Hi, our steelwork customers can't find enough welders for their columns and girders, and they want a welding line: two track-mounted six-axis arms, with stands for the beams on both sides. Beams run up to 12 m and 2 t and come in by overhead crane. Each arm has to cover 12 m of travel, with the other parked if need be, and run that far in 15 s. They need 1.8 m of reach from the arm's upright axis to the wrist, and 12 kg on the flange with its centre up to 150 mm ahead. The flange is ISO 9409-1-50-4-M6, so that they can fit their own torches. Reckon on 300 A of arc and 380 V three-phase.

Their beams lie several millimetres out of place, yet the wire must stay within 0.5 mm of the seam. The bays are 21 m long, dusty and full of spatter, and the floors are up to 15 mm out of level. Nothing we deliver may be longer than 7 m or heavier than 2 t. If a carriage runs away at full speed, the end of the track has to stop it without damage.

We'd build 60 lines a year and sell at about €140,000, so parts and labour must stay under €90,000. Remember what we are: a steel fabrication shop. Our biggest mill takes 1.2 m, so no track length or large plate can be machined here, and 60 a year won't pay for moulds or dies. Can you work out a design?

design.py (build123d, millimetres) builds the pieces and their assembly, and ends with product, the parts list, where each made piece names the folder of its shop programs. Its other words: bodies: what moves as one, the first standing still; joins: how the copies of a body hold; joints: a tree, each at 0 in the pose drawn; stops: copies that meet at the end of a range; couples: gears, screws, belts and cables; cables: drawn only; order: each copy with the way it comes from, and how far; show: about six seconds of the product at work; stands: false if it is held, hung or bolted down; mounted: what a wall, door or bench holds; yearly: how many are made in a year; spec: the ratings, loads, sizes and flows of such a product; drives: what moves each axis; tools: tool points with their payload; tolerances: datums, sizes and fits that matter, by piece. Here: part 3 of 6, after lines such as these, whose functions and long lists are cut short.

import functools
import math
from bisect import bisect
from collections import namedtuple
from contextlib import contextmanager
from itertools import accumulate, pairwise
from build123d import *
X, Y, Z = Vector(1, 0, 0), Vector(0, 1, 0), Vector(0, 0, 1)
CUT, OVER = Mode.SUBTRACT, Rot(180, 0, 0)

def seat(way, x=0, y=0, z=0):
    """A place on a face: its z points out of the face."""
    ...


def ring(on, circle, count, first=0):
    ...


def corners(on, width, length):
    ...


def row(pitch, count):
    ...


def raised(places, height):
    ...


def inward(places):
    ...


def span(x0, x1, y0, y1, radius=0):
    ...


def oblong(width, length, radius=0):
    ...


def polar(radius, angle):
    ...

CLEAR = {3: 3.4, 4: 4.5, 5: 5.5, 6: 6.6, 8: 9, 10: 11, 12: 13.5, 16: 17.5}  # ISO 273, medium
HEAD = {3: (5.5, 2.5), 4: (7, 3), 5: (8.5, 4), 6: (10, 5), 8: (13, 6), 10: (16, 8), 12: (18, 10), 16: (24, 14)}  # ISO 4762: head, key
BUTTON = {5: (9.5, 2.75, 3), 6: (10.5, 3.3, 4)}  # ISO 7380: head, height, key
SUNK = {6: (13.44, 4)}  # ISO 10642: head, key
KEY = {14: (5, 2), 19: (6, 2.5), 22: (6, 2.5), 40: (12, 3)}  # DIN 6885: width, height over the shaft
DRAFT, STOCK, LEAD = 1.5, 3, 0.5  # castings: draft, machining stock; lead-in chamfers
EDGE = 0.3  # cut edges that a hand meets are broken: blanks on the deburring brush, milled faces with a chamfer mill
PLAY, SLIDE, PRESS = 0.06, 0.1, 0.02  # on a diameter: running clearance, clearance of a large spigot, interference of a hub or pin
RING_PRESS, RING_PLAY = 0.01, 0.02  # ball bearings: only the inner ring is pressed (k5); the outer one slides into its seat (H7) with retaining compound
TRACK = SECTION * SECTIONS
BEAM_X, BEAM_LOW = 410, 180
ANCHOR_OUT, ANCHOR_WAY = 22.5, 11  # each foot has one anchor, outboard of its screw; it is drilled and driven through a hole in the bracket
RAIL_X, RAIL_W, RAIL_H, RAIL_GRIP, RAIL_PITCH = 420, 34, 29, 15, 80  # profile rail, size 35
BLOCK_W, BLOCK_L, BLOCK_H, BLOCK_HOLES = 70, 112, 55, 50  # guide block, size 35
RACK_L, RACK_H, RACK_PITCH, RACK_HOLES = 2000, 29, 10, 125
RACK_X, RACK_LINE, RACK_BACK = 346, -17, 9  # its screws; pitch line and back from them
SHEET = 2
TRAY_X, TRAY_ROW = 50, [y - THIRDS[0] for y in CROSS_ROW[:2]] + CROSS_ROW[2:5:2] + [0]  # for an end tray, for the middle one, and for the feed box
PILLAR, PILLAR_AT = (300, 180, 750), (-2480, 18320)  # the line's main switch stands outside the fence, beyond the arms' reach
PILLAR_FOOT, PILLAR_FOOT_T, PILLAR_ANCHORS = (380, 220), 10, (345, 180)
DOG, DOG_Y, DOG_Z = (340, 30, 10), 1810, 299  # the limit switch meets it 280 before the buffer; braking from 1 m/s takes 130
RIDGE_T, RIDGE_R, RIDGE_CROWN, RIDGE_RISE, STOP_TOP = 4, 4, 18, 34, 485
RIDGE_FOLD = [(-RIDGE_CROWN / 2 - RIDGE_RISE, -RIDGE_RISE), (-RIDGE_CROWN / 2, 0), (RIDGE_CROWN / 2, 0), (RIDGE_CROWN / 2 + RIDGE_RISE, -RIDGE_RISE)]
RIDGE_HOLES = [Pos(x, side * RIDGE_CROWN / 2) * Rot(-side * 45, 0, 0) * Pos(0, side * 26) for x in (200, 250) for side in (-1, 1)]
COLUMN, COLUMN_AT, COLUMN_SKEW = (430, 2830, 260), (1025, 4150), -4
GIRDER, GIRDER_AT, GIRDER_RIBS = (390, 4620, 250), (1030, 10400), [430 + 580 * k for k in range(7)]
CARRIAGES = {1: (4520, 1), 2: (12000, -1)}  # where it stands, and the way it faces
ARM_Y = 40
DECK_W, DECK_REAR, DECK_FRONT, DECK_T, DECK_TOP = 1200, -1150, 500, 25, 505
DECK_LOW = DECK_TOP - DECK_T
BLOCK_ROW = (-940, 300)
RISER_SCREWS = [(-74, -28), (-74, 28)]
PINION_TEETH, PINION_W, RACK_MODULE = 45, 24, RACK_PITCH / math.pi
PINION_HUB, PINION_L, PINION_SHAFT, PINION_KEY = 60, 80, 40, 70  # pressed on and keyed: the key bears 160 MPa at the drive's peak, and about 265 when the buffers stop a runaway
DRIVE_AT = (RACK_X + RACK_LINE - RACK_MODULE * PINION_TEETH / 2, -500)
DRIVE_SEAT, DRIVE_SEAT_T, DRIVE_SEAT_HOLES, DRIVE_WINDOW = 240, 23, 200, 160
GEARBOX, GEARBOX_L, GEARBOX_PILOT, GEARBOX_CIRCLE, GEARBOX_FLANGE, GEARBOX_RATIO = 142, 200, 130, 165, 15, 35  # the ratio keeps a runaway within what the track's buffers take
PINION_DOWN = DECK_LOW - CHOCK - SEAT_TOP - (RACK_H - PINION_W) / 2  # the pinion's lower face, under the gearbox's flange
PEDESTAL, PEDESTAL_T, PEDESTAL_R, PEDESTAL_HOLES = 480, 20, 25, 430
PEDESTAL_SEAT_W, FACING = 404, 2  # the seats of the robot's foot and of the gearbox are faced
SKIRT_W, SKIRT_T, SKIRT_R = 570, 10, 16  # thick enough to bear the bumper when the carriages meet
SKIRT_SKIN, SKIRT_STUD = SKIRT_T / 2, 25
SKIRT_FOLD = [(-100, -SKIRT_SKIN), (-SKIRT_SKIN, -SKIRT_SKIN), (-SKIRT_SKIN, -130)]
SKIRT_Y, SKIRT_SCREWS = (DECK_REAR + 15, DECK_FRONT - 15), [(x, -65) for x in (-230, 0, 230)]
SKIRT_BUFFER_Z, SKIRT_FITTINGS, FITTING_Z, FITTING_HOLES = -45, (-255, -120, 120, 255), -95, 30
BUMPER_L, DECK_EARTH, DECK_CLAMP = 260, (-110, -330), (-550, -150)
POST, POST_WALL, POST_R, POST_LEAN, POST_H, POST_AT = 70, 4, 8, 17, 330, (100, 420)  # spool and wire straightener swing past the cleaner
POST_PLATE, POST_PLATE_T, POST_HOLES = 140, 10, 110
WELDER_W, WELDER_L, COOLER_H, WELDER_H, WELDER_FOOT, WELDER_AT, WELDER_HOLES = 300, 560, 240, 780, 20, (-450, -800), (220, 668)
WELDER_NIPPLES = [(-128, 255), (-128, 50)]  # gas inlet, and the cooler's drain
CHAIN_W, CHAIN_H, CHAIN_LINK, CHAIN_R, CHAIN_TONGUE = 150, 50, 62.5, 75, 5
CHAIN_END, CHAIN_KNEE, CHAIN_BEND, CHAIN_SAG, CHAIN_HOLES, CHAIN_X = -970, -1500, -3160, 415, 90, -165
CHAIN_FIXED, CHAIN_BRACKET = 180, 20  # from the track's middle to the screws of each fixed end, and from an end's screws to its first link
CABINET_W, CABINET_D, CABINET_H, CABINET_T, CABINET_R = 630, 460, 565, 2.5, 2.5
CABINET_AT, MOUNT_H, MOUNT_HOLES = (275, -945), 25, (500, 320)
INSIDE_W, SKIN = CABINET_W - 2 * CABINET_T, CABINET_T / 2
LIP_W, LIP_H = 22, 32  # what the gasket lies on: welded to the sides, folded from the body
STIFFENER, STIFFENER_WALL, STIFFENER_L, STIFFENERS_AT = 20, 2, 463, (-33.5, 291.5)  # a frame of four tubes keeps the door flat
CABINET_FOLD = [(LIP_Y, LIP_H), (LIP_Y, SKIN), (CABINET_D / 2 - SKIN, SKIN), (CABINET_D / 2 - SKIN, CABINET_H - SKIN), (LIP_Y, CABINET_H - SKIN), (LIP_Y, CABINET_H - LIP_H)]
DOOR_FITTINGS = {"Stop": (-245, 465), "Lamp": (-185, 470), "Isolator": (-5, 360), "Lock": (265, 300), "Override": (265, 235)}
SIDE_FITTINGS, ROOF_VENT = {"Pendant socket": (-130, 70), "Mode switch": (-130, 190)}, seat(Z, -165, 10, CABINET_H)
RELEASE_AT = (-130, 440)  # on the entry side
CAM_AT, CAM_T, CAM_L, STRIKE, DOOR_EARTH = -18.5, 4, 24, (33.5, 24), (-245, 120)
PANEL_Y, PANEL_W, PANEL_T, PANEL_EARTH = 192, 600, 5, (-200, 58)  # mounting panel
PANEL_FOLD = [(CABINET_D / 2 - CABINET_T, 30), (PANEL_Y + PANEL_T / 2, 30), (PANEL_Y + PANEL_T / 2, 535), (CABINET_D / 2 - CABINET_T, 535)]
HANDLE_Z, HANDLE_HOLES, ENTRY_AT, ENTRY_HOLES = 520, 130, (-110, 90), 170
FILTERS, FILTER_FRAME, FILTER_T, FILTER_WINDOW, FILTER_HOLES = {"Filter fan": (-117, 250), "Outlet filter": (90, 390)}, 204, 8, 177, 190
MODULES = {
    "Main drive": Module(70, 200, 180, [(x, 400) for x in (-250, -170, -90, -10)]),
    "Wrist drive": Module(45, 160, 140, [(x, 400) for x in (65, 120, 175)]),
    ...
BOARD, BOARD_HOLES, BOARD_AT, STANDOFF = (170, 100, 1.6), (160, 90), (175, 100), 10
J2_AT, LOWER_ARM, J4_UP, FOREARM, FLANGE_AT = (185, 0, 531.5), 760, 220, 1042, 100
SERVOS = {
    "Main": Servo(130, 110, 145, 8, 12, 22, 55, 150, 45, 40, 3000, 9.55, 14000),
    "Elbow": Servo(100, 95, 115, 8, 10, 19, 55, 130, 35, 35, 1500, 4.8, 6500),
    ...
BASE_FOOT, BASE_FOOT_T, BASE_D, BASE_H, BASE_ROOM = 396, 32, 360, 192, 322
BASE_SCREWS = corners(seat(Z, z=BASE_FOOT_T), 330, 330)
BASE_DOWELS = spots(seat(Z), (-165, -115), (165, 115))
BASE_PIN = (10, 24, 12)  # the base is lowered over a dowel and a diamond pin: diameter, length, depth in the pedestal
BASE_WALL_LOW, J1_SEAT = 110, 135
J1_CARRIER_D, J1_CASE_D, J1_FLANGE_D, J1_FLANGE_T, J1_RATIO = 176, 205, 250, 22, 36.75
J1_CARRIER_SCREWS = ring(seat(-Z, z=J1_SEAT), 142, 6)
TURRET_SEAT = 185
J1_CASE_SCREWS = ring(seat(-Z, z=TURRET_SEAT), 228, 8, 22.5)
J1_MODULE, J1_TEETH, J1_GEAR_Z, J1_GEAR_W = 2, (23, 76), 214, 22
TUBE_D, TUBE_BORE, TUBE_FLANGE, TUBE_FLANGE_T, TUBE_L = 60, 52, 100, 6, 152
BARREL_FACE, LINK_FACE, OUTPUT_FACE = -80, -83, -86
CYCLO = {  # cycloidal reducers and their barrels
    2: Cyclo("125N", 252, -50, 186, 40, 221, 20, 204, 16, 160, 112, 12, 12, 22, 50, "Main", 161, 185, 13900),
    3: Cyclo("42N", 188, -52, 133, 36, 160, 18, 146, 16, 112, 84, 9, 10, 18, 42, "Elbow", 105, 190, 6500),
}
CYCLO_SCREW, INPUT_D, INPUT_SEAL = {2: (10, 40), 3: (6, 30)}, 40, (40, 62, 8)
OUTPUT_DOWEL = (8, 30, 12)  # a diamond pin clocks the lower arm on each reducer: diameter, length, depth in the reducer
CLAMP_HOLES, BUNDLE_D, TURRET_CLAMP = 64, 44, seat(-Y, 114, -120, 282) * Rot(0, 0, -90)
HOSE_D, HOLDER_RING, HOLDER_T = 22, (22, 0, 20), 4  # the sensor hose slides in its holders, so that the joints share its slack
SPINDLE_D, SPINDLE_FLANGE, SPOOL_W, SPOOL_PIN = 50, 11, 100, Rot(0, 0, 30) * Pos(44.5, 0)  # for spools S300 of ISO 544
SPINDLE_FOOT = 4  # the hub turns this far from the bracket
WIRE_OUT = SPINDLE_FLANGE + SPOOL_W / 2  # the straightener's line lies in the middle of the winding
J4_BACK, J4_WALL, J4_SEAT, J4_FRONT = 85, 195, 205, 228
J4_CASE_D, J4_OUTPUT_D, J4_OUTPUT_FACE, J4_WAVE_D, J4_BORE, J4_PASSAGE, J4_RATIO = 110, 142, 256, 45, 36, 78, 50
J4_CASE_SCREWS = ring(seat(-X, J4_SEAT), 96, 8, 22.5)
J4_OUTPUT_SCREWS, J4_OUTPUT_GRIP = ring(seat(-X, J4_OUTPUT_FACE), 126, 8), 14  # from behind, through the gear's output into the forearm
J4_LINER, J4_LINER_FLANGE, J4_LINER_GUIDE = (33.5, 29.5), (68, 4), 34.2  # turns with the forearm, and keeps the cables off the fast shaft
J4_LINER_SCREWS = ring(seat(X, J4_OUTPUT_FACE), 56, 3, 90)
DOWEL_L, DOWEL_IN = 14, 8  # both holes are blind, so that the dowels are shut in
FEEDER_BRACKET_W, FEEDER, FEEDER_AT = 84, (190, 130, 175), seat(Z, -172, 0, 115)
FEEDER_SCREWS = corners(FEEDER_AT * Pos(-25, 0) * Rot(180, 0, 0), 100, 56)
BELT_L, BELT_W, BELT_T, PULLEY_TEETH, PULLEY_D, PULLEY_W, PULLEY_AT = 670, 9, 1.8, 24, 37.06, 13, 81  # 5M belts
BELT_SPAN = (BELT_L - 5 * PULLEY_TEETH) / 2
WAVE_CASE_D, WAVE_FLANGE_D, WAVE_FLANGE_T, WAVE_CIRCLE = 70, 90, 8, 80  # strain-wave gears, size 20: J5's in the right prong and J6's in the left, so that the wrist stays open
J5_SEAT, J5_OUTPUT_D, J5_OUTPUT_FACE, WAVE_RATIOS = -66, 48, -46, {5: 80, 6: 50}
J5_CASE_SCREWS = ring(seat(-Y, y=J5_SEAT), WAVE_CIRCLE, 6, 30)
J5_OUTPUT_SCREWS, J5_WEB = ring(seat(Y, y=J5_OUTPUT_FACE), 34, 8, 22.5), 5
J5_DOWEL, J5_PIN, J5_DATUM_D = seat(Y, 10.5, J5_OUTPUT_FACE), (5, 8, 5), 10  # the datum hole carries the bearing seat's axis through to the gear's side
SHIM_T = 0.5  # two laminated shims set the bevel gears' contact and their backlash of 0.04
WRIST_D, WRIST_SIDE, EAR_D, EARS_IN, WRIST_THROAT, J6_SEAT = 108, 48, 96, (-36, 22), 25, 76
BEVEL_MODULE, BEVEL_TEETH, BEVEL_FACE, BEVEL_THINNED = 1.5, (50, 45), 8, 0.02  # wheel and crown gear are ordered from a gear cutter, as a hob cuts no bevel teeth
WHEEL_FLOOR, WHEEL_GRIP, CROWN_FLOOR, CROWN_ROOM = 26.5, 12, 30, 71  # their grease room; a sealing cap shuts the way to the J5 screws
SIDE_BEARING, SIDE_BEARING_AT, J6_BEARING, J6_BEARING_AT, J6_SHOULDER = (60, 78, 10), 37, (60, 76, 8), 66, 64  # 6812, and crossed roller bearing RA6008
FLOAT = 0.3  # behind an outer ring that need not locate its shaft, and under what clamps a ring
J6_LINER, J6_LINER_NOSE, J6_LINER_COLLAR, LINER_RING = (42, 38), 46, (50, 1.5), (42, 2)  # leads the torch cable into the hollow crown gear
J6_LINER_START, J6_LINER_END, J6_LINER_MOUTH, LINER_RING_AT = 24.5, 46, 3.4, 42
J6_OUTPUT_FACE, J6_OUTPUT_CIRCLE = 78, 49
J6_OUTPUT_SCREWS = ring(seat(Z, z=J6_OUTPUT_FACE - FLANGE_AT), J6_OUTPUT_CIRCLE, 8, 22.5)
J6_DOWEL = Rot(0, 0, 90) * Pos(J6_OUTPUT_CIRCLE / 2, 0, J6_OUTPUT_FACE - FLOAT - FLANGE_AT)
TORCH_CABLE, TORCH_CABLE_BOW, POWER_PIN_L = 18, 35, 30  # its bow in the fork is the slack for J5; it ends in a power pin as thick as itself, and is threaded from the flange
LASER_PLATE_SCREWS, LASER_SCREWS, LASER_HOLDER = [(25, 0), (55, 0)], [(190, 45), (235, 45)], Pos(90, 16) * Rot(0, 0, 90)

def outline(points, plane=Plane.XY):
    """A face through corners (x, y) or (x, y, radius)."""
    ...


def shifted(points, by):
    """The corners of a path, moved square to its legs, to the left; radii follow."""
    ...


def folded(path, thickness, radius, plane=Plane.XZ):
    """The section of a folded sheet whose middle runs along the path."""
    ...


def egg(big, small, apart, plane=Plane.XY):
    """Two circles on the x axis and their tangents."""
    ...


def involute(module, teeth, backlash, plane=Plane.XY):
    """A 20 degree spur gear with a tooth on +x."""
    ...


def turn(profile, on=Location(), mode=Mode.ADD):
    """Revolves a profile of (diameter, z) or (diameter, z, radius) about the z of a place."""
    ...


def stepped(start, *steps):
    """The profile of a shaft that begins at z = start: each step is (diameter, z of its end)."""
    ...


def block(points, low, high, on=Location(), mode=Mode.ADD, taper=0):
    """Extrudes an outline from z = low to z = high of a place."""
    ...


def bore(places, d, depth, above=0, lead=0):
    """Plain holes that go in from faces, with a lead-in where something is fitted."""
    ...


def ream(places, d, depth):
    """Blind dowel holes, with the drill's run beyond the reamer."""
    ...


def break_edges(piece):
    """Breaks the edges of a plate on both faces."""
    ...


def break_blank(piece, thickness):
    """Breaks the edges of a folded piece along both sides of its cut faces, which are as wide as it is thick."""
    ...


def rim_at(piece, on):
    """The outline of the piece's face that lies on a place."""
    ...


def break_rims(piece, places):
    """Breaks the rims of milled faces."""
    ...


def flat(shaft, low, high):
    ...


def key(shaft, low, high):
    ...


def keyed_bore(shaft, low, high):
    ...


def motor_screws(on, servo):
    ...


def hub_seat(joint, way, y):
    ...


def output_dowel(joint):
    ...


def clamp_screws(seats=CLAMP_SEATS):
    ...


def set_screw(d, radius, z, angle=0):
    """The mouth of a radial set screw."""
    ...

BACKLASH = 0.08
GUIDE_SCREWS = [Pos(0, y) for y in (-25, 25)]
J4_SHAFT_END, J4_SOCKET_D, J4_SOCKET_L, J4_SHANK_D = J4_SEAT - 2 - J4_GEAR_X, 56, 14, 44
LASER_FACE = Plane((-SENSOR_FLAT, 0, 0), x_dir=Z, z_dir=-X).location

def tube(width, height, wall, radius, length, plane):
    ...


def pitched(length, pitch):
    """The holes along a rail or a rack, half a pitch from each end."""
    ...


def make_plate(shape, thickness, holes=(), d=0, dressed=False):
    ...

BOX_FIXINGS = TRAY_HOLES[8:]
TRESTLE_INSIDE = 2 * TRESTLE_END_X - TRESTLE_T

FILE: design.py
def make_ridge(dressed=True):
    with BuildPart() as ridge:
        extrude(folded(RIDGE_FOLD, RIDGE_T, RIDGE_R, Plane.YZ), TRESTLE_INSIDE / 2, both=True)
        bore(RIDGE_HOLES, CLEAR[10], RIDGE_T, RIDGE_T)
        if dressed:
            break_blank(ridge, RIDGE_T)
    return ridge.part


def h_beam(width, length, height, stiffeners):
    block(span(-width / 2, width / 2, 0, length), 0, height)
    for y0, y1 in zip([0, *stiffeners], [*stiffeners, length]):
        for low, high in ((0, height / 2 - 5), (height / 2 + 5, height)):
            block(span(14 - width / 2, width / 2 - 14, y0 + 8, y1 - 8), low, high, mode=CUT)


def make_column():
    """Work: a column with a corbel and a base plate, lying on its side."""
    width, length, height = COLUMN
    with BuildPart() as column:
        h_beam(width, length, height, [730, 1360, 1640])
        block(span(width / 2, width / 2 + 500, 1360, 1640), 0, height)
        for low, high in ((0, height / 2 - 5), (height / 2 + 5, height)):
            block(span(width / 2, width / 2 + 500, 1374, 1626), low, high, mode=CUT)
        block(span(-290, 450, length, length + 25), 0, 380)
        for x in (-width / 2, width / 2 - 14):
            block([(length - 170, height), (length, height), (length, 375), (length - 60, 375)], x, x + 14, seat(X))
        block([(width / 2, length - 200), (440, length - 30), (440, length), (width / 2, length)], 230, 244)
    return column.part


def make_girder():
    """Work: a girder with end plates and stiffeners; both flanges lie on its trestles."""
    with BuildPart() as girder:
        h_beam(*GIRDER, GIRDER_RIBS)
    return girder.part


# ================================================================ carriage
SKIRT_FITTING_HOLES = [seat(Y, x + dx, 0, FITTING_Z) for x in SKIRT_FITTINGS for dx in row(FITTING_HOLES, 2)]
PEDESTAL_SCREWS = corners(Location(), PEDESTAL_HOLES, PEDESTAL_HOLES)
PEDESTAL_SEAT, PEDESTAL_LEDGES = seat(Z, z=PEDESTAL_T - FACING), [seat(Z, 0, y, PEDESTAL_T) for y in row(PEDESTAL_HOLES, 2)]
PEDESTAL_DOWELS = [PEDESTAL_SEAT * p for p in BASE_DOWELS]
POST_SCREWS = corners(Location(), POST_HOLES, POST_HOLES)
DRIVE_SEAT_SCREWS = corners(Location(), DRIVE_SEAT_HOLES, DRIVE_SEAT_HOLES)
GEARBOX_SCREWS = ring(Location(), GEARBOX_CIRCLE, 4, 45)
CHAIN_SCREWS = [Pos(x, CHAIN_END) for x in row(CHAIN_HOLES, 2)]


def make_deck():
    """All holes go through, so that the second carriage takes the same plate turned over."""
    with BuildPart() as deck:
        block(span(-DECK_W / 2, DECK_W / 2, DECK_REAR, DECK_FRONT, 20), -DECK_T / 2, DECK_T / 2)
        block(oblong(DRIVE_WINDOW, DRIVE_WINDOW, 12), -DECK_T, DECK_T, Pos(DRIVE_AT), CUT)
        for d, places in (
            (CLEAR[12], [Pos(side * (RAIL_X + x), y + dy) for side in (-1, 1) for y in BLOCK_ROW for x, dy in RISER_SCREWS]),
            (CLEAR[12] + 1, [Pos(DRIVE_AT) * p for p in DRIVE_SEAT_SCREWS]),  # room to set the pinion's backlash
            (12, [Pos(0, ARM_Y) * p for p in PEDESTAL_SCREWS]),
            (10, [Pos(side * POST_AT[0], POST_AT[1]) * p for side in (-1, 1) for p in POST_SCREWS]),
            (12, [Pos(x, y + math.copysign(1, y) * dy) for y in SKIRT_Y for x, dy in SKIRT_SCREWS]),
            (8, corners(Pos(CABINET_AT), *MOUNT_HOLES) + corners(Pos(WELDER_AT), *WELDER_HOLES)),
            (6, [Pos(CHAIN_X, 0) * p for p in CHAIN_SCREWS] + [Pos(DECK_EARTH)] + clamp_screws([Pos(DECK_CLAMP)])),
        ):
            bore(places, d, DECK_T, DECK_T)
        break_edges(deck)
    return deck.part


def make_pedestal():
    with BuildPart() as pedestal:
        block(oblong(PEDESTAL, PEDESTAL, PEDESTAL_R), 0, PEDESTAL_T)
        block(oblong(PEDESTAL, PEDESTAL_SEAT_W), PEDESTAL_T - FACING, PEDESTAL_T, mode=CUT)
        chamfer(rim_at(pedestal, PEDESTAL_SEAT).edges().filter_by(Axis.Y), EDGE)
        break_rims(pedestal, [seat(-Z), *PEDESTAL_LEDGES])
        bore(PEDESTAL_SCREWS, CLEAR[12], 0, PEDESTAL_T)
        bore(BASE_SCREWS, 16, BASE_FOOT_T)
        bore(PEDESTAL_DOWELS, BASE_PIN[0], BASE_PIN[2], lead=LEAD)
        ream(PEDESTAL_DOWELS, BASE_PIN[0], BASE_PIN[2])
    return pedestal.part


def make_drive_seat():
    with BuildPart() as plate:
        block(oblong(DRIVE_SEAT, DRIVE_SEAT), -DRIVE_SEAT_T, 0)
        bore([Location()], GEARBOX_PILOT, DRIVE_SEAT_T, lead=LEAD)
        bore(GEARBOX_SCREWS, CLEAR[10], DRIVE_SEAT_T)
        bore(DRIVE_SEAT_SCREWS, 12, DRIVE_SEAT_T)
    return plate.part


def make_bed(shape, thickness, screws, size, window=0):
    """Epoxy as it has cured; foam sleeves keep it off the screws."""
    with BuildPart() as bed:
        block(shape, 0, thickness)
        bore(screws, size + 4, 0, thickness)
        if window:
            block(oblong(window, window, 12), 0, thickness, mode=CUT)
    return bed.part


def make_skirt():
    with BuildPart() as skirt:
        extrude(folded(SKIRT_FOLD, SKIRT_T, SKIRT_R, Plane.YZ), SKIRT_W / 2, both=True)
        bore([Pos(p) for p in SKIRT_SCREWS], CLEAR[12], SKIRT_T)
        bore([seat(Y, z=SKIRT_BUFFER_Z)], CLEAR[12], SKIRT_T)
        bore(SKIRT_FITTING_HOLES, 5, SKIRT_T)
    return skirt.part


def make_post():
    with BuildPart() as post:
        tube(POST, POST, POST_WALL, POST_R, 2 * POST_H, Plane.XY)
        split(bisect_by=Plane(Rot(POST_LEAN, 0, 0)))
    return post.part


make_post_plate = functools.partial(make_plate, oblong(POST_PLATE, POST_PLATE, 10), POST_PLATE_T, POST_SCREWS, CLEAR[10])

# ================================================================ control cabinet
PANEL_FACE, DOOR_FACE = seat(-Y, y=PANEL_Y), seat(-Y, y=-CABINET_D / 2)
MOUNT_SCREWS = corners(Location(), *MOUNT_HOLES)
BOARD_SCREWS = corners(Location(), *BOARD_HOLES)
HANDLE_SCREWS = [Pos(x, 0) for x in row(HANDLE_HOLES, 2)]
ENTRY_SCREWS = [Pos(x, 0) for x in row(ENTRY_HOLES, 2)]
FILTER_SCREWS = corners(Location(), FILTER_HOLES, FILTER_HOLES)


def module_screws(module):
    return [Pos(0, y) for y in row(module.h + 14, 2)]

def make_cabinet_body():
    with BuildPart() as body:
        extrude(folded(CABINET_FOLD, CABINET_T, CABINET_R, Plane.YZ), INSIDE_W / 2, both=True)
        bore(MOUNT_SCREWS, CLEAR[8], 0, CABINET_T)
        bore([ROOF_VENT], 22.5, CABINET_T)
    return body.part


def make_cabinet_side(entry):
    with BuildPart() as side:
        block(span(-CABINET_D / 2 - CABINET_T, CABINET_D / 2, 0, CABINET_H, 3), 0, CABINET_T)
        break_edges(side)
        bore([Pos(0, HANDLE_Z) * p for p in HANDLE_SCREWS], CLEAR[5], 0, CABINET_T)
        if entry:  # windows for cables and filters
            block(oblong(ENTRY_HOLES - 24, 66, 4), 0, CABINET_T, Pos(ENTRY_AT), CUT)
            bore([Pos(ENTRY_AT) * p for p in ENTRY_SCREWS], CLEAR[5], 0, CABINET_T)
            bore([Pos(RELEASE_AT)], 22.5, 0, CABINET_T)
            for at in FILTERS.values():
                block(oblong(FILTER_WINDOW, FILTER_WINDOW, 4), 0, CABINET_T, Pos(at), CUT)
                bore([Pos(at) * p for p in FILTER_SCREWS], CLEAR[4], 0, CABINET_T)
        else:
            bore([Pos(at) for at in SIDE_FITTINGS.values()], 22.5, 0, CABINET_T)
    return side.part


def make_door():
    with BuildPart() as door:
        block(span(0.5 - INSIDE_W / 2, INSIDE_W / 2 - 0.5, 0, CABINET_H, 3), 0, CABINET_T)
        break_edges(door)
        bore([Pos(p) for p in DOOR_FITTINGS.values()], 22.5, 0, CABINET_T)  # IEC 60947-5-1, 22 mm devices
    return door.part


def make_stiffener():
    with BuildPart() as tube:
        block(oblong(STIFFENER, STIFFENER, 2 * STIFFENER_WALL), -STIFFENER_L / 2, STIFFENER_L / 2)
        block(oblong(STIFFENER - 2 * STIFFENER_WALL, STIFFENER - 2 * STIFFENER_WALL, STIFFENER_WALL), -STIFFENER_L / 2, STIFFENER_L / 2, mode=CUT)
    return tube.part


def make_panel():
    with BuildPart() as panel:
        extrude(folded(PANEL_FOLD, PANEL_T, PANEL_T, Plane.YZ), PANEL_W / 2, both=True)
        bore([PANEL_FACE * Pos(at) * p for m in MODULES.values() for at in m.places for p in module_screws(m)], 5, PANEL_T)
        bore([PANEL_FACE * Pos(BOARD_AT) * p for p in BOARD_SCREWS], 3, PANEL_T)
    return panel.part


make_strike = functools.partial(make_plate, span(-STRIKE[0], 0, -STRIKE[1] / 2, STRIKE[1] / 2), CABINET_T)
make_lip = functools.partial(make_plate, oblong(LIP_W, CABINET_H - 2 * LIP_H), CABINET_T)
make_board = functools.partial(make_plate, oblong(*BOARD[:2]), BOARD[2], BOARD_SCREWS, 3.2)


# ================================================================ bought: fasteners, bearings, seals
def socket(width, top, depth):
    block([polar(width / math.sqrt(3), a) for a in range(0, 360, 60)], top - depth, top, mode=CUT)


def make_screw(d, length):
    head, hexagon = HEAD[d]
    with BuildPart() as screw:
        turn([(0, -length), (d - 0.6, -length), (d, 0.3 - length), (d, 0), (head, 0), (head, 0.9 * d), (head - 0.2 * d, d), (0, d)])
        socket(hexagon, d, 0.55 * d)
    return screw.part


def make_button_screw(d, length):
    head, height, hexagon = BUTTON[d]
    with BuildPart() as screw:
        turn([(0, -length), (d - 0.6, -length), (d, 0.3 - length), (d, 0), (head, 0), (head, 0.5), (0.8 * head, 0.7 * height), (hexagon + 1, height), (0, height)])
        socket(hexagon, height, 0.6 * height)
    return screw.part


def make_sunk_screw(d, length):
    head, hexagon = SUNK[d]
    with BuildPart() as screw:
        turn([(0, -length), (d - 0.6, -length), (d, 0.3 - length), (d, (d - head) / 2), (head, 0), (0, 0)])
        socket(hexagon, 0, 0.4 * d)
    return screw.part


def make_set_screw(d, length):
    with BuildPart() as screw:
        turn([(0, -length), (0.65 * d, -length), (d, 0.17 * d - length), (d, 0), (0, 0)])
        socket(d / 2, 0, 2)
    return screw.part


def make_diamond_pin(d, length, shank):
    """Relieved along x, toward the round dowel or the pilot, so that it only stops the turn."""
    with BuildPart() as pin:
        turn(stepped(0, (d + PRESS, shank), (d - PRESS / 2, length)))
        for side in (-1, 1):
            block([(side * x * d, y * d) for x, y in ((0.1, 0.51), (0.38, 0), (0.1, -0.51), (0.75, -0.51), (0.75, 0.51))], shank, length, mode=CUT)
    return pin.part


def make_round(start, *steps, hole=0):
    with BuildPart() as piece:
        turn(stepped(start, *steps))
        if hole:
            turn(stepped(start, (hole, steps[-1][1])), mode=CUT)
    return piece.part


def make_nut(d, width, height):
    with BuildPart() as nut:
        block([polar(width / math.sqrt(3), a) for a in range(0, 360, 60)], 0, height)
        bore([Location()], d, 0, height)
    return nut.part


def make_bearing(sizes, outer):
    """One ring of a ball bearing; the inner one carries the balls' path."""
    small, large, width = sizes
    parted, path = small + 0.32 * (large - small), small + 0.7 * (large - small)
    with BuildPart() as race:
        if outer:
            turn(stepped(0, (large, width)))
            turn(stepped(0, (path, width)), mode=CUT)
            turn(stepped(0.3 * width, (path + 1, 0.7 * width)), mode=CUT)
        else:
            turn(stepped(0, (parted, 0.4), (path - PLAY, 0.3 * width + 0.03), (path + 1 - PLAY, 0.7 * width - 0.03), (path - PLAY, width - 0.4), (parted, width)))
            turn(stepped(0, (small, width)), mode=CUT)
    return race.part


def make_lip_seal(shaft, outside, width):
    with BuildPart() as seal:
        turn([(outside + 0.3, 0), (outside + 0.3, width), (outside - 3, width), (outside - 3, 2), (shaft + 4, 2), (shaft + 3, width - 1), (shaft - 0.4, width - 2), (shaft + 1, 0)])
    return seal.part


def make_o_ring(inside, cord):
    with BuildPart() as seal:
        Torus((inside + cord) / 2, cord / 2)
    return seal.part


def o_ring_groove(around, z):
    turn([(around - 5, z - 2), (around + 1, z - 2), (around + 1, z + 2), (around - 5, z + 2)], mode=CUT)


# ================================================================ bought: servo motors (z = 0 on the flange, the shaft along +z)
def octagon(s):
    half, cut = s.frame / 2, (s.circle / 2 - HEAD[s.screw][0] / 2 - 1.5) * math.sqrt(2) - s.frame / 2
    return [(half, -cut), (half, cut), (cut, half), (-cut, half), (-half, cut), (-half, -cut), (-cut, -half), (cut, -half)]


def motor_plug(s):
    """Where the one cable for power, brake and encoder plugs in."""
    return seat(X, s.frame / 2 + 28, 0, -s.stator - s.brake / 2) if s.frame >= 100 else seat(X, s.frame / 2, 0, -s.stator - s.brake - s.encoder / 2)


def make_stator(s):
    with BuildPart() as stator:
        block(oblong(s.frame, s.frame, s.frame / 15), -s.flange, 0)
        block(octagon(s), -s.stator, -s.flange)
        turn(stepped(0, (s.pilot - 0.02, 3)))
        turn(stepped(-s.stator, (s.shaft + PLAY, s.flange - s.stator), (0.55 * s.frame, -2 * s.flange), (s.shaft + PLAY, 3)), mode=CUT)
        bore(ring(Location(), s.circle, 4, 45), CLEAR[s.screw], s.flange)
    return stator.part


def make_rotor(s):
    brake, tail = -s.stator - s.brake / 2, -s.stator - s.brake
    with BuildPart() as rotor:
        turn(stepped(tail - 7, (0.5 * s.frame, tail - 6), (s.shaft, brake - 2), (0.65 * s.frame, brake + 2), (s.shaft, s.flange - s.stator + 0.1), (0.55 * s.frame - 1, -2 * s.flange - 0.1), (s.shaft, s.reach)))
        key(s.shaft, s.reach / 3, s.reach - 2) if s.shaft in KEY else flat(s.shaft, 6, s.reach)
    return rotor.part


def make_brake(s):
    middle = -s.stator - s.brake / 2
    with BuildPart() as brake:
        block(octagon(s), -s.stator - s.brake, -s.stator)
        turn(stepped(-s.stator - s.brake, (s.shaft + 2, middle - 2.2), (0.7 * s.frame, middle + 2.2), (s.shaft + 2, -s.stator)), mode=CUT)
        if s.frame >= 100:
            turn(stepped(-29, (32, -20), (26, 0)), motor_plug(s))
    return brake.part


def make_encoder(s):
    top, low = -s.stator - s.brake, -s.stator - s.brake - s.encoder
    with BuildPart() as encoder:
        turn([(0, low), (0.76 * s.frame, low, s.frame / 15), (0.8 * s.frame, top), (0, top)])
        turn(stepped(top - 9, (0.6 * s.frame, top)), mode=CUT)
        if s.frame < 100:
            block(oblong(12, 12, 2), -0.16 * s.frame, 0, motor_plug(s))
    return encoder.part


# ================================================================ bought: reducers (z toward the output); teeth and rollers are not drawn
def loose(profile):
    """The room in which a part of that profile runs."""
    middle = (profile[0][1] + profile[-1][1]) / 2
    widest = max(d for d, _ in profile)
    collar = sum(z for d, z in profile if d == widest) / 2
    return [(d and d + PLAY, z + math.copysign(0.03, z - (collar or middle))) for d, z in profile]


J1_CARRIER = stepped(0, (J1_CARRIER_D - SLIDE, 18), (190, 54), (J1_CARRIER_D - SLIDE, 75))
J1_HUB = stepped(31, (84, 45), (96, 55), (84, J1_GEAR_Z - J1_SEAT))
J1_SEAT_Z, J1_O_RING = TURRET_SEAT - J1_SEAT, 62
IN_J1 = Pos(0, 0, -J1_SEAT)


def make_j1_carrier():
    with BuildPart() as carrier:
        turn(J1_CARRIER)
        turn(loose(J1_HUB), mode=CUT)
        turn(stepped(0, (TUBE_D + 4, 40)), mode=CUT)
        bore([IN_J1 * p for p in J1_CARRIER_SCREWS], 12, 26)
    return carrier.part


def make_j1_case():
    with BuildPart() as case:
        turn(stepped(8, (J1_CASE_D - SLIDE, J1_SEAT_Z - J1_FLANGE_T), (J1_FLANGE_D, J1_SEAT_Z), (J1_CASE_D - SLIDE, 74)))
        turn(loose(J1_CARRIER), mode=CUT)
        o_ring_groove(J1_CASE_D, J1_O_RING)
        bore([IN_J1 * p for p in J1_CASE_SCREWS], CLEAR[10], 0, J1_FLANGE_T)
    return case.part


def make_j1_gear():
    with BuildPart() as gear:
        turn(J1_HUB)
        extrude(involute(J1_MODULE, J1_TEETH[1], BACKLASH, Plane.XY.offset(J1_GEAR_Z - J1_SEAT)), J1_GEAR_W)
        turn(stepped(0, (TUBE_D + 4, 120)), mode=CUT)
    return gear.part


def cyclo_output(c):
    return stepped(2 - c.depth, (c.output - SLIDE, 10 - c.depth), (c.output + 10, c.flange_t - 6), (c.output - SLIDE, c.seat - OUTPUT_FACE))


def cyclo_input(c):
    return stepped(c.seat - c.back + 4, (INPUT_D, -26), (INPUT_D + 12, -18), (INPUT_D - 14, 4))


def cyclo_taps(c):
    return ring(seat(Z, z=c.seat - OUTPUT_FACE), c.out_circle, c.out_count)


def make_cyclo_case(joint):
    c = CYCLO[joint]
    with BuildPart() as case:
        turn(stepped(-c.depth, (c.case - SLIDE, 0), (c.flange, c.flange_t)))
        turn(loose([(d, z - 3 * (z == 2 - c.depth)) for d, z in cyclo_output(c)]), mode=CUT)
        o_ring_groove(c.case, 5 - c.depth)
        bore(ring(Location(), c.circle, c.count, 180 / c.count), CLEAR[CYCLO_SCREW[joint][0]], 0, c.flange_t)
    return case.part


def make_cyclo_output(joint):
    c = CYCLO[joint]
    with BuildPart() as output:
        turn(cyclo_output(c))
        turn(loose(cyclo_input(c)), mode=CUT)
        bore(cyclo_taps(c), c.out_screw, 24)
        bore([hub_seat(joint, -Y, c.seat).inverse() * output_dowel(joint)], OUTPUT_DOWEL[0], OUTPUT_DOWEL[2] + 1)
    return output.part


def make_cyclo_input(c):
    start, servo = c.seat - c.back, SERVOS[c.motor]
    with BuildPart() as shaft:
        turn(cyclo_input(c))
        keyed_bore(servo.shaft, start, start + servo.reach + 1)
    return shaft.part


J4_RACE = stepped(26, (100, 34), (112, 42), (100, 48))
J4_WAVE = stepped(-2 - J4_SOCKET_L, (J4_WAVE_D - SLIDE, 6), (70, 20), (J4_WAVE_D - 0.02, 48))
IN_J4 = seat(X, J4_SEAT).inverse()


def make_j4_case():
    with BuildPart() as case:
        turn(stepped(0, (J4_CASE_D - SLIDE, 26)))
        turn(J4_RACE)
        turn(loose(J4_WAVE), mode=CUT)
        turn(stepped(37, (J4_LINER_FLANGE[0] + 1, 49)), mode=CUT)
        bore([IN_J4 * p for p in J4_CASE_SCREWS], 5, 13)
    return case.part


def make_j4_output():
    with BuildPart() as output:
        turn(stepped(27, (J4_OUTPUT_D - SLIDE, J4_OUTPUT_FACE - J4_SEAT)))
        turn(loose(J4_RACE), mode=CUT)
        turn(stepped(38, (J4_LINER_FLANGE[0], 49)))
        turn(stepped(0, (J4_WAVE_D + 1, 60)), mode=CUT)
        bore([IN_J4 * p for p in J4_OUTPUT_SCREWS], CLEAR[6], 0, J4_OUTPUT_GRIP)
        bore([IN_J4 * p for p in raised(J4_OUTPUT_SCREWS, J4_OUTPUT_GRIP)], 11, 0, 12)
        bore([IN_J4 * p for p in J4_LINER_SCREWS], 4, 10)
    return output.part


def make_wave(profile, hole):
    with BuildPart() as wave:
        turn(profile)
        turn(stepped(-100, (hole, 100)), mode=CUT)
    return wave.part


J5_OUTPUT = stepped(1, (J5_OUTPUT_D - 0.02, 5), (60, 12), (J5_OUTPUT_D - 0.02, J5_OUTPUT_FACE - J5_SEAT))
J5_INPUT = stepped(-J5_SEAT - PULLEY_AT - PULLEY_W - 1, (SERVOS["Bend"].shaft, -6), (34, -2), (SERVOS["Bend"].shaft, 7))
IN_J5 = seat(Y, y=J5_SEAT).inverse()


def make_wave_case():
    with BuildPart() as case:
        turn(stepped(-WAVE_FLANGE_T, (WAVE_FLANGE_D, 0), (WAVE_CASE_D - 0.03, 15)))
        turn(loose(J5_OUTPUT), mode=CUT)
        turn(loose(J5_INPUT), mode=CUT)
        bore([IN_J5 * p for p in J5_CASE_SCREWS], CLEAR[4], 0, WAVE_FLANGE_T)
    return case.part


def make_wave_output():
    with BuildPart() as output:
        turn(J5_OUTPUT)
        turn(loose(J5_INPUT), mode=CUT)
        bore([IN_J5 * p for p in J5_OUTPUT_SCREWS], 5, 10)
        bore([IN_J5 * J5_DOWEL], J5_PIN[0], J5_PIN[2] + 1)
    return output.part


def make_wave_input():
    with BuildPart() as shaft:
        turn(J5_INPUT)
        flat(SERVOS["Bend"].shaft, J5_INPUT[0][1], -WAVE_FLANGE_T - 5)
    return shaft.part


def bevel(teeth, mate):
    """A straight bevel gear about z with its apex at the origin and a tooth on +x."""
    m, cone = BEVEL_MODULE, math.atan2(teeth, mate)
    reach, virtual = m * math.hypot(teeth, mate) / 2, m * teeth / 2 / math.cos(cone)
    along, across, inner = Vector(math.sin(cone), 0, math.cos(cone)), Vector(math.cos(cone), 0, -math.sin(cone)), 1 - BEVEL_FACE / reach
    unrolled = lambda r: math.tan(a := math.acos(min(virtual * math.cos(math.radians(20)) / r, 1))) - a
    half = lambda h: (virtual + h) * ((math.pi * m / 2 - BEVEL_THINNED) / (2 * virtual) + unrolled(virtual) - unrolled(virtual + h))
    flank = [(h * m, half(h * m)) for h in (-1.5, -0.6, 0, 0.45, 0.9)]
    shape = [(h, -w) for h, w in flank] + flank[::-1]
    tooth = Solid.make_loft([outline([(h * k, w * k) for h, w in shape], Plane(along * reach * k, x_dir=across, z_dir=along)).outer_wire() for k in (inner, 1)], True)
    root, back = along * reach - across * 1.25 * m, along * reach - across * 2.2 * m
    turn([(0, root.Z * inner), (2 * root.X * inner, root.Z * inner), (2 * root.X, root.Z), (2 * back.X, back.Z), (0, back.Z)])
    with PolarLocations(0, teeth):
        add(tooth)


CROWN_END = J6_OUTPUT_FACE - FLOAT
CROWN_TAPS = raised(J6_OUTPUT_SCREWS, FLANGE_AT - FLOAT)
ON_WHEEL = seat(-Z, z=-J5_SEAT) * IN_J5  # brings the holes of a strain wave gear's output to the bevel wheel


def make_crown():
    """Its hollow hub is the J6 shaft."""
    (outside, inside), journal = J6_LINER, J6_BEARING[0]
    with BuildPart() as crown:
        bevel(*BEVEL_TEETH[::-1])
        turn(stepped(38, (54, J6_BEARING_AT - 5), (J6_SHOULDER, J6_BEARING_AT - SHIM_T), (journal + RING_PRESS, J6_BEARING_AT + J6_BEARING[2] - LEAD), (journal - 0.02, CROWN_END)))
        turn(stepped(0, (outside + 0.3, LINER_RING_AT - 1.3), (outside + 1.6 * LINER_RING[1], LINER_RING_AT + 1.3), (outside + 0.3, J6_LINER_END + 1), (inside, CROWN_END)), mode=CUT)
        bore(CROWN_TAPS, 4, 10)
        bore(raised([J6_DOWEL], FLANGE_AT), 4, DOWEL_IN)
    return crown.part


def make_bevel_wheel():
    """Screwed to the output of the J6 strain wave gear; its hub is the journal of the wrist's left bearing."""
    with BuildPart() as wheel:
        bevel(*BEVEL_TEETH)
        turn(stepped(SIDE_BEARING_AT - 2, (SIDE_BEARING[0] + 4, SIDE_BEARING_AT), (SIDE_BEARING[0] + RING_PRESS, WRIST_SIDE)))
        bore([seat(Z, z=WRIST_SIDE)], J5_OUTPUT_D, WRIST_SIDE + J5_OUTPUT_FACE, lead=LEAD)
        turn(stepped(0, (J5_OUTPUT_D - 3, -J5_OUTPUT_FACE - WHEEL_GRIP)), mode=CUT)
        bore([ON_WHEEL * p for p in J5_OUTPUT_SCREWS], CLEAR[5], 0, WHEEL_GRIP)
        bore([ON_WHEEL * J5_DOWEL], J5_PIN[0], 0, WHEEL_GRIP)
    return wheel.part


def make_shim(inside, outside, holes=()):
    with BuildPart() as shim:
        turn(span(inside + 0.2, outside, 0, SHIM_T))
        if holes:
            bore(holes, CLEAR[4], 0, SHIM_T)
    return shim.part


PULLEY_SCREW = set_screw(4, PULLEY_D / 2, PULLEY_W / 2)


def make_pulley(shaft, flanged):
    """Only the motor's pulley has flanges, so that the slack belt slides off the other."""
    with BuildPart() as pulley:
        turn(stepped(0, (43, 1), (PULLEY_D, PULLEY_W - 1), (43, PULLEY_W)) if flanged else stepped(0, (PULLEY_D, PULLEY_W)))
        bore(ring(Pos(0, 0, 1), PULLEY_D - 1.2, PULLEY_TEETH, 180 / PULLEY_TEETH), 3.1, 0, PULLEY_W - 2)
        bore([Location()], shaft, 0, PULLEY_W)
        bore([PULLEY_SCREW], 4, PULLEY_D / 2)
    return pulley.part


def make_belt():
    # The teeth are left off
    with BuildPart() as belt:
        extrude(egg(PULLEY_D / 2 + BELT_T, PULLEY_D / 2 + BELT_T, BELT_SPAN), BELT_W / 2, both=True)
        extrude(egg(PULLEY_D / 2, PULLEY_D / 2, BELT_SPAN), BELT_W / 2, both=True, mode=CUT)
    return belt.part


# ================================================================ bought: track guides and drive
RAIL_FLANK = [(RAIL_W / 2, 0), (RAIL_W / 2, 8), (12, 12), (12, 16), (RAIL_W / 2, 20), (RAIL_W / 2, RAIL_H - 3), (14, RAIL_H)]
RAIL_SECTION = RAIL_FLANK + [(-x, z) for x, z in RAIL_FLANK[::-1]]
BLOCK_SCREWS = corners(seat(Z, z=BLOCK_H), BLOCK_HOLES, BLOCK_HOLES)


def make_rail(length):
    with BuildPart() as rail:
        extrude(outline(RAIL_SECTION, Plane.XZ), length / 2, both=True)
        bore(pitched(length, RAIL_PITCH), CLEAR[8], 0, RAIL_H)
        bore(raised(pitched(length, RAIL_PITCH), RAIL_GRIP), 14, 0, RAIL_H)
    return rail.part


def make_block():
    with BuildPart() as carriage:
        extrude(outline(span(-BLOCK_W / 2, BLOCK_W / 2, 8, BLOCK_H, 2), Plane.XZ), BLOCK_L / 2, both=True)
        extrude(outline([p[:2] for p in shifted([(*p, 0) for p in RAIL_SECTION], -PLAY / 2)], Plane.XZ), BLOCK_L / 2, both=True, mode=CUT)
        bore(BLOCK_SCREWS, 8, 12)
    return carriage.part


def make_rack(length):
    lean, teeth = math.tan(math.radians(20)), []
    for y in row(RACK_PITCH, length // RACK_PITCH):
        flank = [(RACK_LINE + h, RACK_PITCH / 4 - BACKLASH + h * lean) for h in (1.25 * RACK_MODULE, -RACK_MODULE)]
        teeth += [(x, y - w) for x, w in flank] + [(x, y + w) for x, w in flank[::-1]]
    with BuildPart() as rack:
        block([(RACK_BACK, -length / 2), (teeth[0][0], -length / 2), *teeth, (teeth[0][0], length / 2), (RACK_BACK, length / 2)], 0, RACK_H)
        bore(pitched(length, RACK_HOLES), CLEAR[8], 0, RACK_H)
    return rack.part


def make_rack_pinion():
    with BuildPart() as pinion:
        extrude(involute(RACK_MODULE, PINION_TEETH, BACKLASH), PINION_W)
        turn(stepped(PINION_W - PINION_L, (PINION_HUB, 0)))
        keyed_bore(PINION_SHAFT, PINION_W - PINION_L, PINION_W)
    return pinion.part


GEARBOX_OUTPUT = stepped(-70, (55, -60), (100, -10), (55, PINION_DOWN - PINION_L), (PINION_SHAFT + PRESS, PINION_DOWN - 1))
GEARBOX_INPUT = stepped(4 - GEARBOX_L, (INPUT_D, -130), (INPUT_D + 12, -120), (24, -40))
GEARBOX_TAPS = motor_screws(seat(-Z, z=-GEARBOX_L), "Main")


def make_gearbox():
    with BuildPart() as case:
        block(oblong(GEARBOX, GEARBOX, 10), -GEARBOX_FLANGE, 0)
        block(oblong(GEARBOX, GEARBOX, 10), -GEARBOX_L, 30 - GEARBOX_L)
        turn(stepped(10 - GEARBOX_L, (GEARBOX - 4, -1), (GEARBOX_PILOT - SLIDE, 40)))
        bore([seat(-Z, z=-GEARBOX_L)], SERVOS["Main"].pilot, 3.5)
        turn(stepped(-GEARBOX_L, (INPUT_D + 2, -150)), mode=CUT)
        turn(loose(GEARBOX_OUTPUT), mode=CUT)
        turn(loose(GEARBOX_INPUT), mode=CUT)
        bore(GEARBOX_SCREWS, 10, GEARBOX_FLANGE)
        bore(GEARBOX_TAPS, 8, 16)
    return case.part


def make_gearbox_output():
    with BuildPart() as shaft:
        turn(GEARBOX_OUTPUT)
        turn(loose(GEARBOX_INPUT), mode=CUT)
        key(PINION_SHAFT, PINION_DOWN - PINION_KEY - 5, PINION_DOWN - 5)
        bore([seat(Z, z=PINION_DOWN - 1)], 12, 30)
    return shaft.part


def make_gearbox_input():
    with BuildPart() as shaft:
        turn(GEARBOX_INPUT)
        keyed_bore(SERVOS["Main"].shaft, -GEARBOX_L, SERVOS["Main"].reach + 1 - GEARBOX_L)
    return shaft.part


ANCHOR_HOLE = seat(Z, ANCHOR_OUT, 0, 6)


def make_levelling_foot():
    with BuildPart() as foot:
        turn([(0, 0), (62, 0), (62, 6), (26, 24), (22, 40), (16, 42), (16, 135), (0, 135)])
        bore([ANCHOR_HOLE], CLEAR[8], 6)
        block(span(-9, 20, -13, 13, 6), 0, 20, ANCHOR_HOLE, CUT)
    return foot.part


CHAIN_UPPER, CHAIN_LOWER = DECK_TOP + CHAIN_H / 2, BEAM_LOW + SHEET + CHAIN_H / 2 + 0.5


def from_end(n):
    """How far a carriage stands from its own end of the track."""
    at, facing = CARRIAGES[n]
    return at if facing > 0 else TRACK - at


def make_chain(n, moving):
    """9.9 m from the deck to the track's middle. Beyond there the upper run glides on the other chain; on the buffers the loop stands 0.3 m out on its back stops."""
    # The upper run with the loop is drawn as one piece that slides over the lower run
    bend, first = CHAIN_BEND - (from_end(n) - from_end(1)) / 2, CHAIN_END - CHAIN_BRACKET
    fixed = TRACK / 2 - CHAIN_FIXED - from_end(n)
    path = [(first, CHAIN_UPPER), (CHAIN_KNEE, CHAIN_UPPER), (bend, CHAIN_SAG), (bend, CHAIN_LOWER), (fixed - CHAIN_BRACKET, CHAIN_LOWER)]
    middle, parted = FilletPolyline(*[(0, *p) for p in path], radius=CHAIN_R + CHAIN_H / 2).wires()[0], CHAIN_LOWER + CHAIN_H / 2
    pins = [middle.position_at(k * CHAIN_LINK / middle.length) for k in range(1, int(middle.length / CHAIN_LINK))]
    end, floor = (CHAIN_END, DECK_TOP) if moving else (fixed, BEAM_LOW + SHEET)
    with BuildPart() as chain:
        extrude(folded(path, CHAIN_H, CHAIN_R, Plane.YZ), CHAIN_W / 2 - 2, both=True)
        split(bisect_by=Plane.XY.offset(parted + (1 if moving else -0.5)), keep=Keep.TOP if moving else Keep.BOTTOM)
        with Locations(*[seat(X, *p) for p in pins if (p.Z - parted) * (1 if moving else -1) > 13]):
            Cylinder(11, CHAIN_W + 2)
        block(span(5 - CHAIN_W / 2, CHAIN_W / 2 - 5, end - CHAIN_BRACKET - 1, end + 15), floor, floor + CHAIN_TONGUE)
        bore([Pos(x, end, floor) for x in row(CHAIN_HOLES, 2)], CLEAR[6], 0, CHAIN_TONGUE)
    return chain.part


def make_tray_box(width, length, height, sockets=0):
    with BuildPart() as box:
        block(oblong(2 * TRAY_X + 20, length, 6), 0, 3)
        block(oblong(width, length, 6), 3, height)
        for y in row(54, sockets):
            turn(stepped(height, (24, height + 14)), Pos(0, y))
        bore(BOX_FIXINGS, CLEAR[5], 0, 3)
    return box.part


def make_pillar():
    """Its door, with the main switch's handle, looks away from the track."""
    width, depth, height = PILLAR
    door = seat(Y, y=depth / 2, z=height - 260)
    with BuildPart() as pillar:
        block(oblong(width, depth, 6), PILLAR_FOOT_T, height)
        block(oblong(width - 30, 490, 6), 0, 4, door)
        turn(stepped(4, (66, 16)), door * Pos(0, -170))
        block(oblong(16, 60, 6), 16, 40, door * Pos(0, -170))
    return pillar.part


def make_pad():
    with BuildPart() as pad:
        block(oblong(120, 34, 8), 0, 24, taper=6)
        turn(stepped(-SKIRT_STUD, (12, 0)))
    return pad.part


def make_lubricator():
    with BuildPart() as pump:
        block(span(-45, 45, -95, 12, 4), 0, 3)
        block(span(-45, 45, -95, -14, 6), 3, 85)
        turn(stepped(0, (76, 85)), seat(Y, 0, -14, 46))
        turn(stepped(0, (26, 8)), seat(Z, -22, -50, 85))
        bore([Pos(x, 0) for x in row(FITTING_HOLES, 2)], CLEAR[5], 0, 90)
        bore([Pos(x, 0, 3) for x in row(FITTING_HOLES, 2)], 12, 0, 90)
    return pump.part


def make_limit_switch():
    down = DECK_LOW + FITTING_Z - DOG_Z
    with BuildPart() as switch:
        block(span(-22, 22, -12, down + 18, 3), 0, 3)
        block(span(-22, 22, 12, down + 18, 3), 3, 40)
        turn(stepped(-41, (28, 41)), seat(X, 0, down, 22))
        bore([Pos(x, 0) for x in row(FITTING_HOLES, 2)], CLEAR[5], 0, 3)
    return switch.part


# ================================================================ bought: welding gear
def panel_screws(*heights):
    """The heads of the screws that hold the side panels."""
    with Locations(*[seat(X * side, side * (WELDER_W / 2 - 4), y, z) for side in (-1, 1) for y in row(WELDER_L / 2 - 20, 3) for z in heights]):
        Cylinder(5.5, 6)


def make_cooler():
    with BuildPart() as cooler:
        block(oblong(WELDER_W - 8, WELDER_L), WELDER_FOOT, COOLER_H)
        for end in (-1, 1):
            block(span(-WELDER_W / 2, WELDER_W / 2, 250, 348, 8), 0, WELDER_FOOT, Rot(0, 0, 90 - 90 * end))
        bore(corners(Location(), *WELDER_HOLES), CLEAR[8], 0, WELDER_FOOT)
        panel_screws(WELDER_FOOT + 25, COOLER_H - 25)
    return cooler.part


def make_source():
    with BuildPart() as source:
        extrude(outline([(4 - WELDER_W / 2, COOLER_H, 3), (WELDER_W / 2 - 4, COOLER_H, 3), (WELDER_W / 2 - 4, WELDER_H - 6, 24), (4 - WELDER_W / 2, WELDER_H - 6, 24)], Plane.XZ), WELDER_L / 2, both=True)
        for side in (-1, 1):
            with Locations(seat(X * side, side * (WELDER_W / 2 - 4), 190, 560)), GridLocations(24, 52, 5, 3):
                Box(12, 38, 6, mode=CUT)
            block(span(-WELDER_L / 2, WELDER_L / 2, WELDER_H - 42, WELDER_H - 40), -1, 1, seat(X, side * (WELDER_W / 2 - 4)), CUT)  # the seam under the lid
        panel_screws(COOLER_H + 25, 470, WELDER_H - 65)
    return source.part


def make_welder_panel():
    """The moulded end of source and cooler, with handle, louvres and sockets; z points out of it."""
    with BuildPart() as panel:
        block([(-WELDER_W / 2, WELDER_FOOT), (WELDER_W / 2, WELDER_FOOT), (WELDER_W / 2, WELDER_H, 28), (-WELDER_W / 2, WELDER_H, 28)], 0, 38)
        fillet(panel.faces().sort_by(Axis.Z)[-1].edges(), 10)
        block([(-118, WELDER_H - 5), (118, WELDER_H - 5), (92, WELDER_H + 52, 50), (-92, WELDER_H + 52, 50)], 2, 30)
        block([(-90, WELDER_H), (90, WELDER_H), (76, WELDER_H + 32, 30), (-76, WELDER_H + 32, 30)], 0, 38, mode=CUT)
        with Locations((0, 150, 38)), GridLocations(80, 24, 3, 8):
            Box(68, 12, 16, mode=CUT)
        block(oblong(110, 170, 8), 38, 46, Pos(55, 640))
        for at in ((70, 680), (55, 615), (-70, 330), (70, 330)):
            turn(stepped(38, (44, 58), (30, 72)), Pos(at))
        for at in WELDER_NIPPLES:
            turn(stepped(30, (20, 52), (12, 72)), Pos(at))
    return panel.part


CLEANER_TAPS = [p * Rot(180, 0, 0) for p in POST_SCREWS]


def make_cleaner():
    """Reamer with nozzle clamp, spray and wire cutter."""
    with BuildPart() as cleaner:
        extrude(outline([(-105, 0), (75, 0), (75, 285, 8), (-75, 285, 8), (-75, 45), (-105, 30)], Plane.YZ), 75, both=True)
        block(span(-50, 50, 75, 190, 10), 105, 165)
        turn(stepped(0, (56, 105)), Pos(0, 125, 20))
        turn(stepped(165, (60, 240), (44, 290)), Pos(0, 112))
        block(span(-20, 110, 150, 215, 8), 135, 185)
        block(span(60, 110, 175, 225, 8), 185, 295)
        bore(CLEANER_TAPS, 10, 20)
    return cleaner.part


FEEDER_TAPS = [FEEDER_AT.inverse() * p for p in FEEDER_SCREWS]
WIRE_LINE = J4_UP - FEEDER_AT.position.Z

def make_feeder():
    length, width, height = FEEDER
    with BuildPart() as feeder:
        extrude(outline(span(-length / 2, length / 2, 0, height, 12), Plane.XZ), width / 2, both=True)
        chamfer(feeder.faces().filter_by(Axis.Y).edges(), 6)
        turn(stepped(length / 2, (46, length / 2 + 22), (32, length / 2 + 50)), seat(X, z=WIRE_LINE))
        bore([seat(X, length / 2 + 50, 0, WIRE_LINE)], TORCH_CABLE, POWER_PIN_L)
        turn(stepped(length / 2, (24, length / 2 + 14), (14, length / 2 + 20), (20, length / 2 + 42), (14, length / 2 + 45)), seat(-X, z=WIRE_LINE))
        turn(stepped(width / 2, (84, width / 2 + 20), (70, width / 2 + 85)), seat(Y, -20, 0, 70))
        for x in (5, 45):
            turn(stepped(height, (24, height + 22)), Pos(x, -25))
        bore(FEEDER_TAPS, 6, 14)
    return feeder.part


def make_spool():
    with BuildPart() as spool:
        turn([(52, 0), (300, 0), (300, 5), (270, 5), (270, SPOOL_W - 5), (300, SPOOL_W - 5), (300, SPOOL_W), (52, SPOOL_W)])
        for on in (seat(-Z), seat(Z, z=SPOOL_W)):
            bore(ring(on, 135, 6), 52, 8)
        bore([SPOOL_PIN], 10, 0, 20)
    return spool.part


SPOOL_AXLE = stepped(0, (60, SPINDLE_FOOT - 1), (28, 90), (36, 96), (16, 102))


def make_spindle():
    with BuildPart() as spindle:
        turn(SPOOL_AXLE)
        bore([seat(-Z)], 10, 22)
    return spindle.part


def make_spool_hub():
    end = SPINDLE_FLANGE + SPOOL_W
    with BuildPart() as hub:
        turn([(0, SPINDLE_FOOT), (106, SPINDLE_FOOT), (106, SPINDLE_FLANGE), (SPINDLE_D, SPINDLE_FLANGE), (SPINDLE_D, end - 9), (SPINDLE_D - 8, end - 1), (30, end - 1), (30, end + 16), (0, end + 16)])
        turn(stepped(SPINDLE_FLANGE, (9, SPINDLE_FLANGE + 15)), SPOOL_PIN)
        turn(loose(SPOOL_AXLE), mode=CUT)
    return hub.part


def make_guide():
    with BuildPart() as guide:
        block(oblong(84, 100, 5), 0, WIRE_OUT + 20)
        turn(stepped(50, (22, 62), (14, 72), (20, 100), (14, 105)), seat(-Y, z=WIRE_OUT))
        bore(inward(GUIDE_SCREWS), 6, 14)
    return guide.part


def make_clamp():
    with BuildPart() as clamp:
        block(oblong(CLAMP_HOLES + 18, 28, 6), 0, 6)
        turn(stepped(-14, (BUNDLE_D + 10, 14)), seat(Y, z=BUNDLE_D / 2 + 8))
        turn(stepped(-14, (BUNDLE_D, 14)), seat(Y, z=BUNDLE_D / 2 + 8), CUT)
        bore([Pos(x, 0) for x in row(CLAMP_HOLES, 2)], CLEAR[6], 0, 6)
    return clamp.part


def make_holder(inside):
    """A ring with a hinged cap, beside one screw."""
    x, _, z = HOLDER_RING
    with BuildPart() as holder:
        block(span(-7, x + 6, -8, 8, 3), 0, HOLDER_T)
        block(span(x - 6, x + 6, -7, 7), HOLDER_T, z)
        turn(stepped(-8, (HOSE_D + 10, 8)), seat(Y, *HOLDER_RING))
        turn(stepped(-8, (inside, 8)), seat(Y, *HOLDER_RING), CUT)
        bore([Location()], CLEAR[5], 0, HOLDER_T)
    return holder.part


SENSOR_TAPS = [LASER_FACE * Pos(p) for p in LASER_PLATE_SCREWS]
LASER_TAPS = [seat(-Z, *p) for p in LASER_SCREWS]
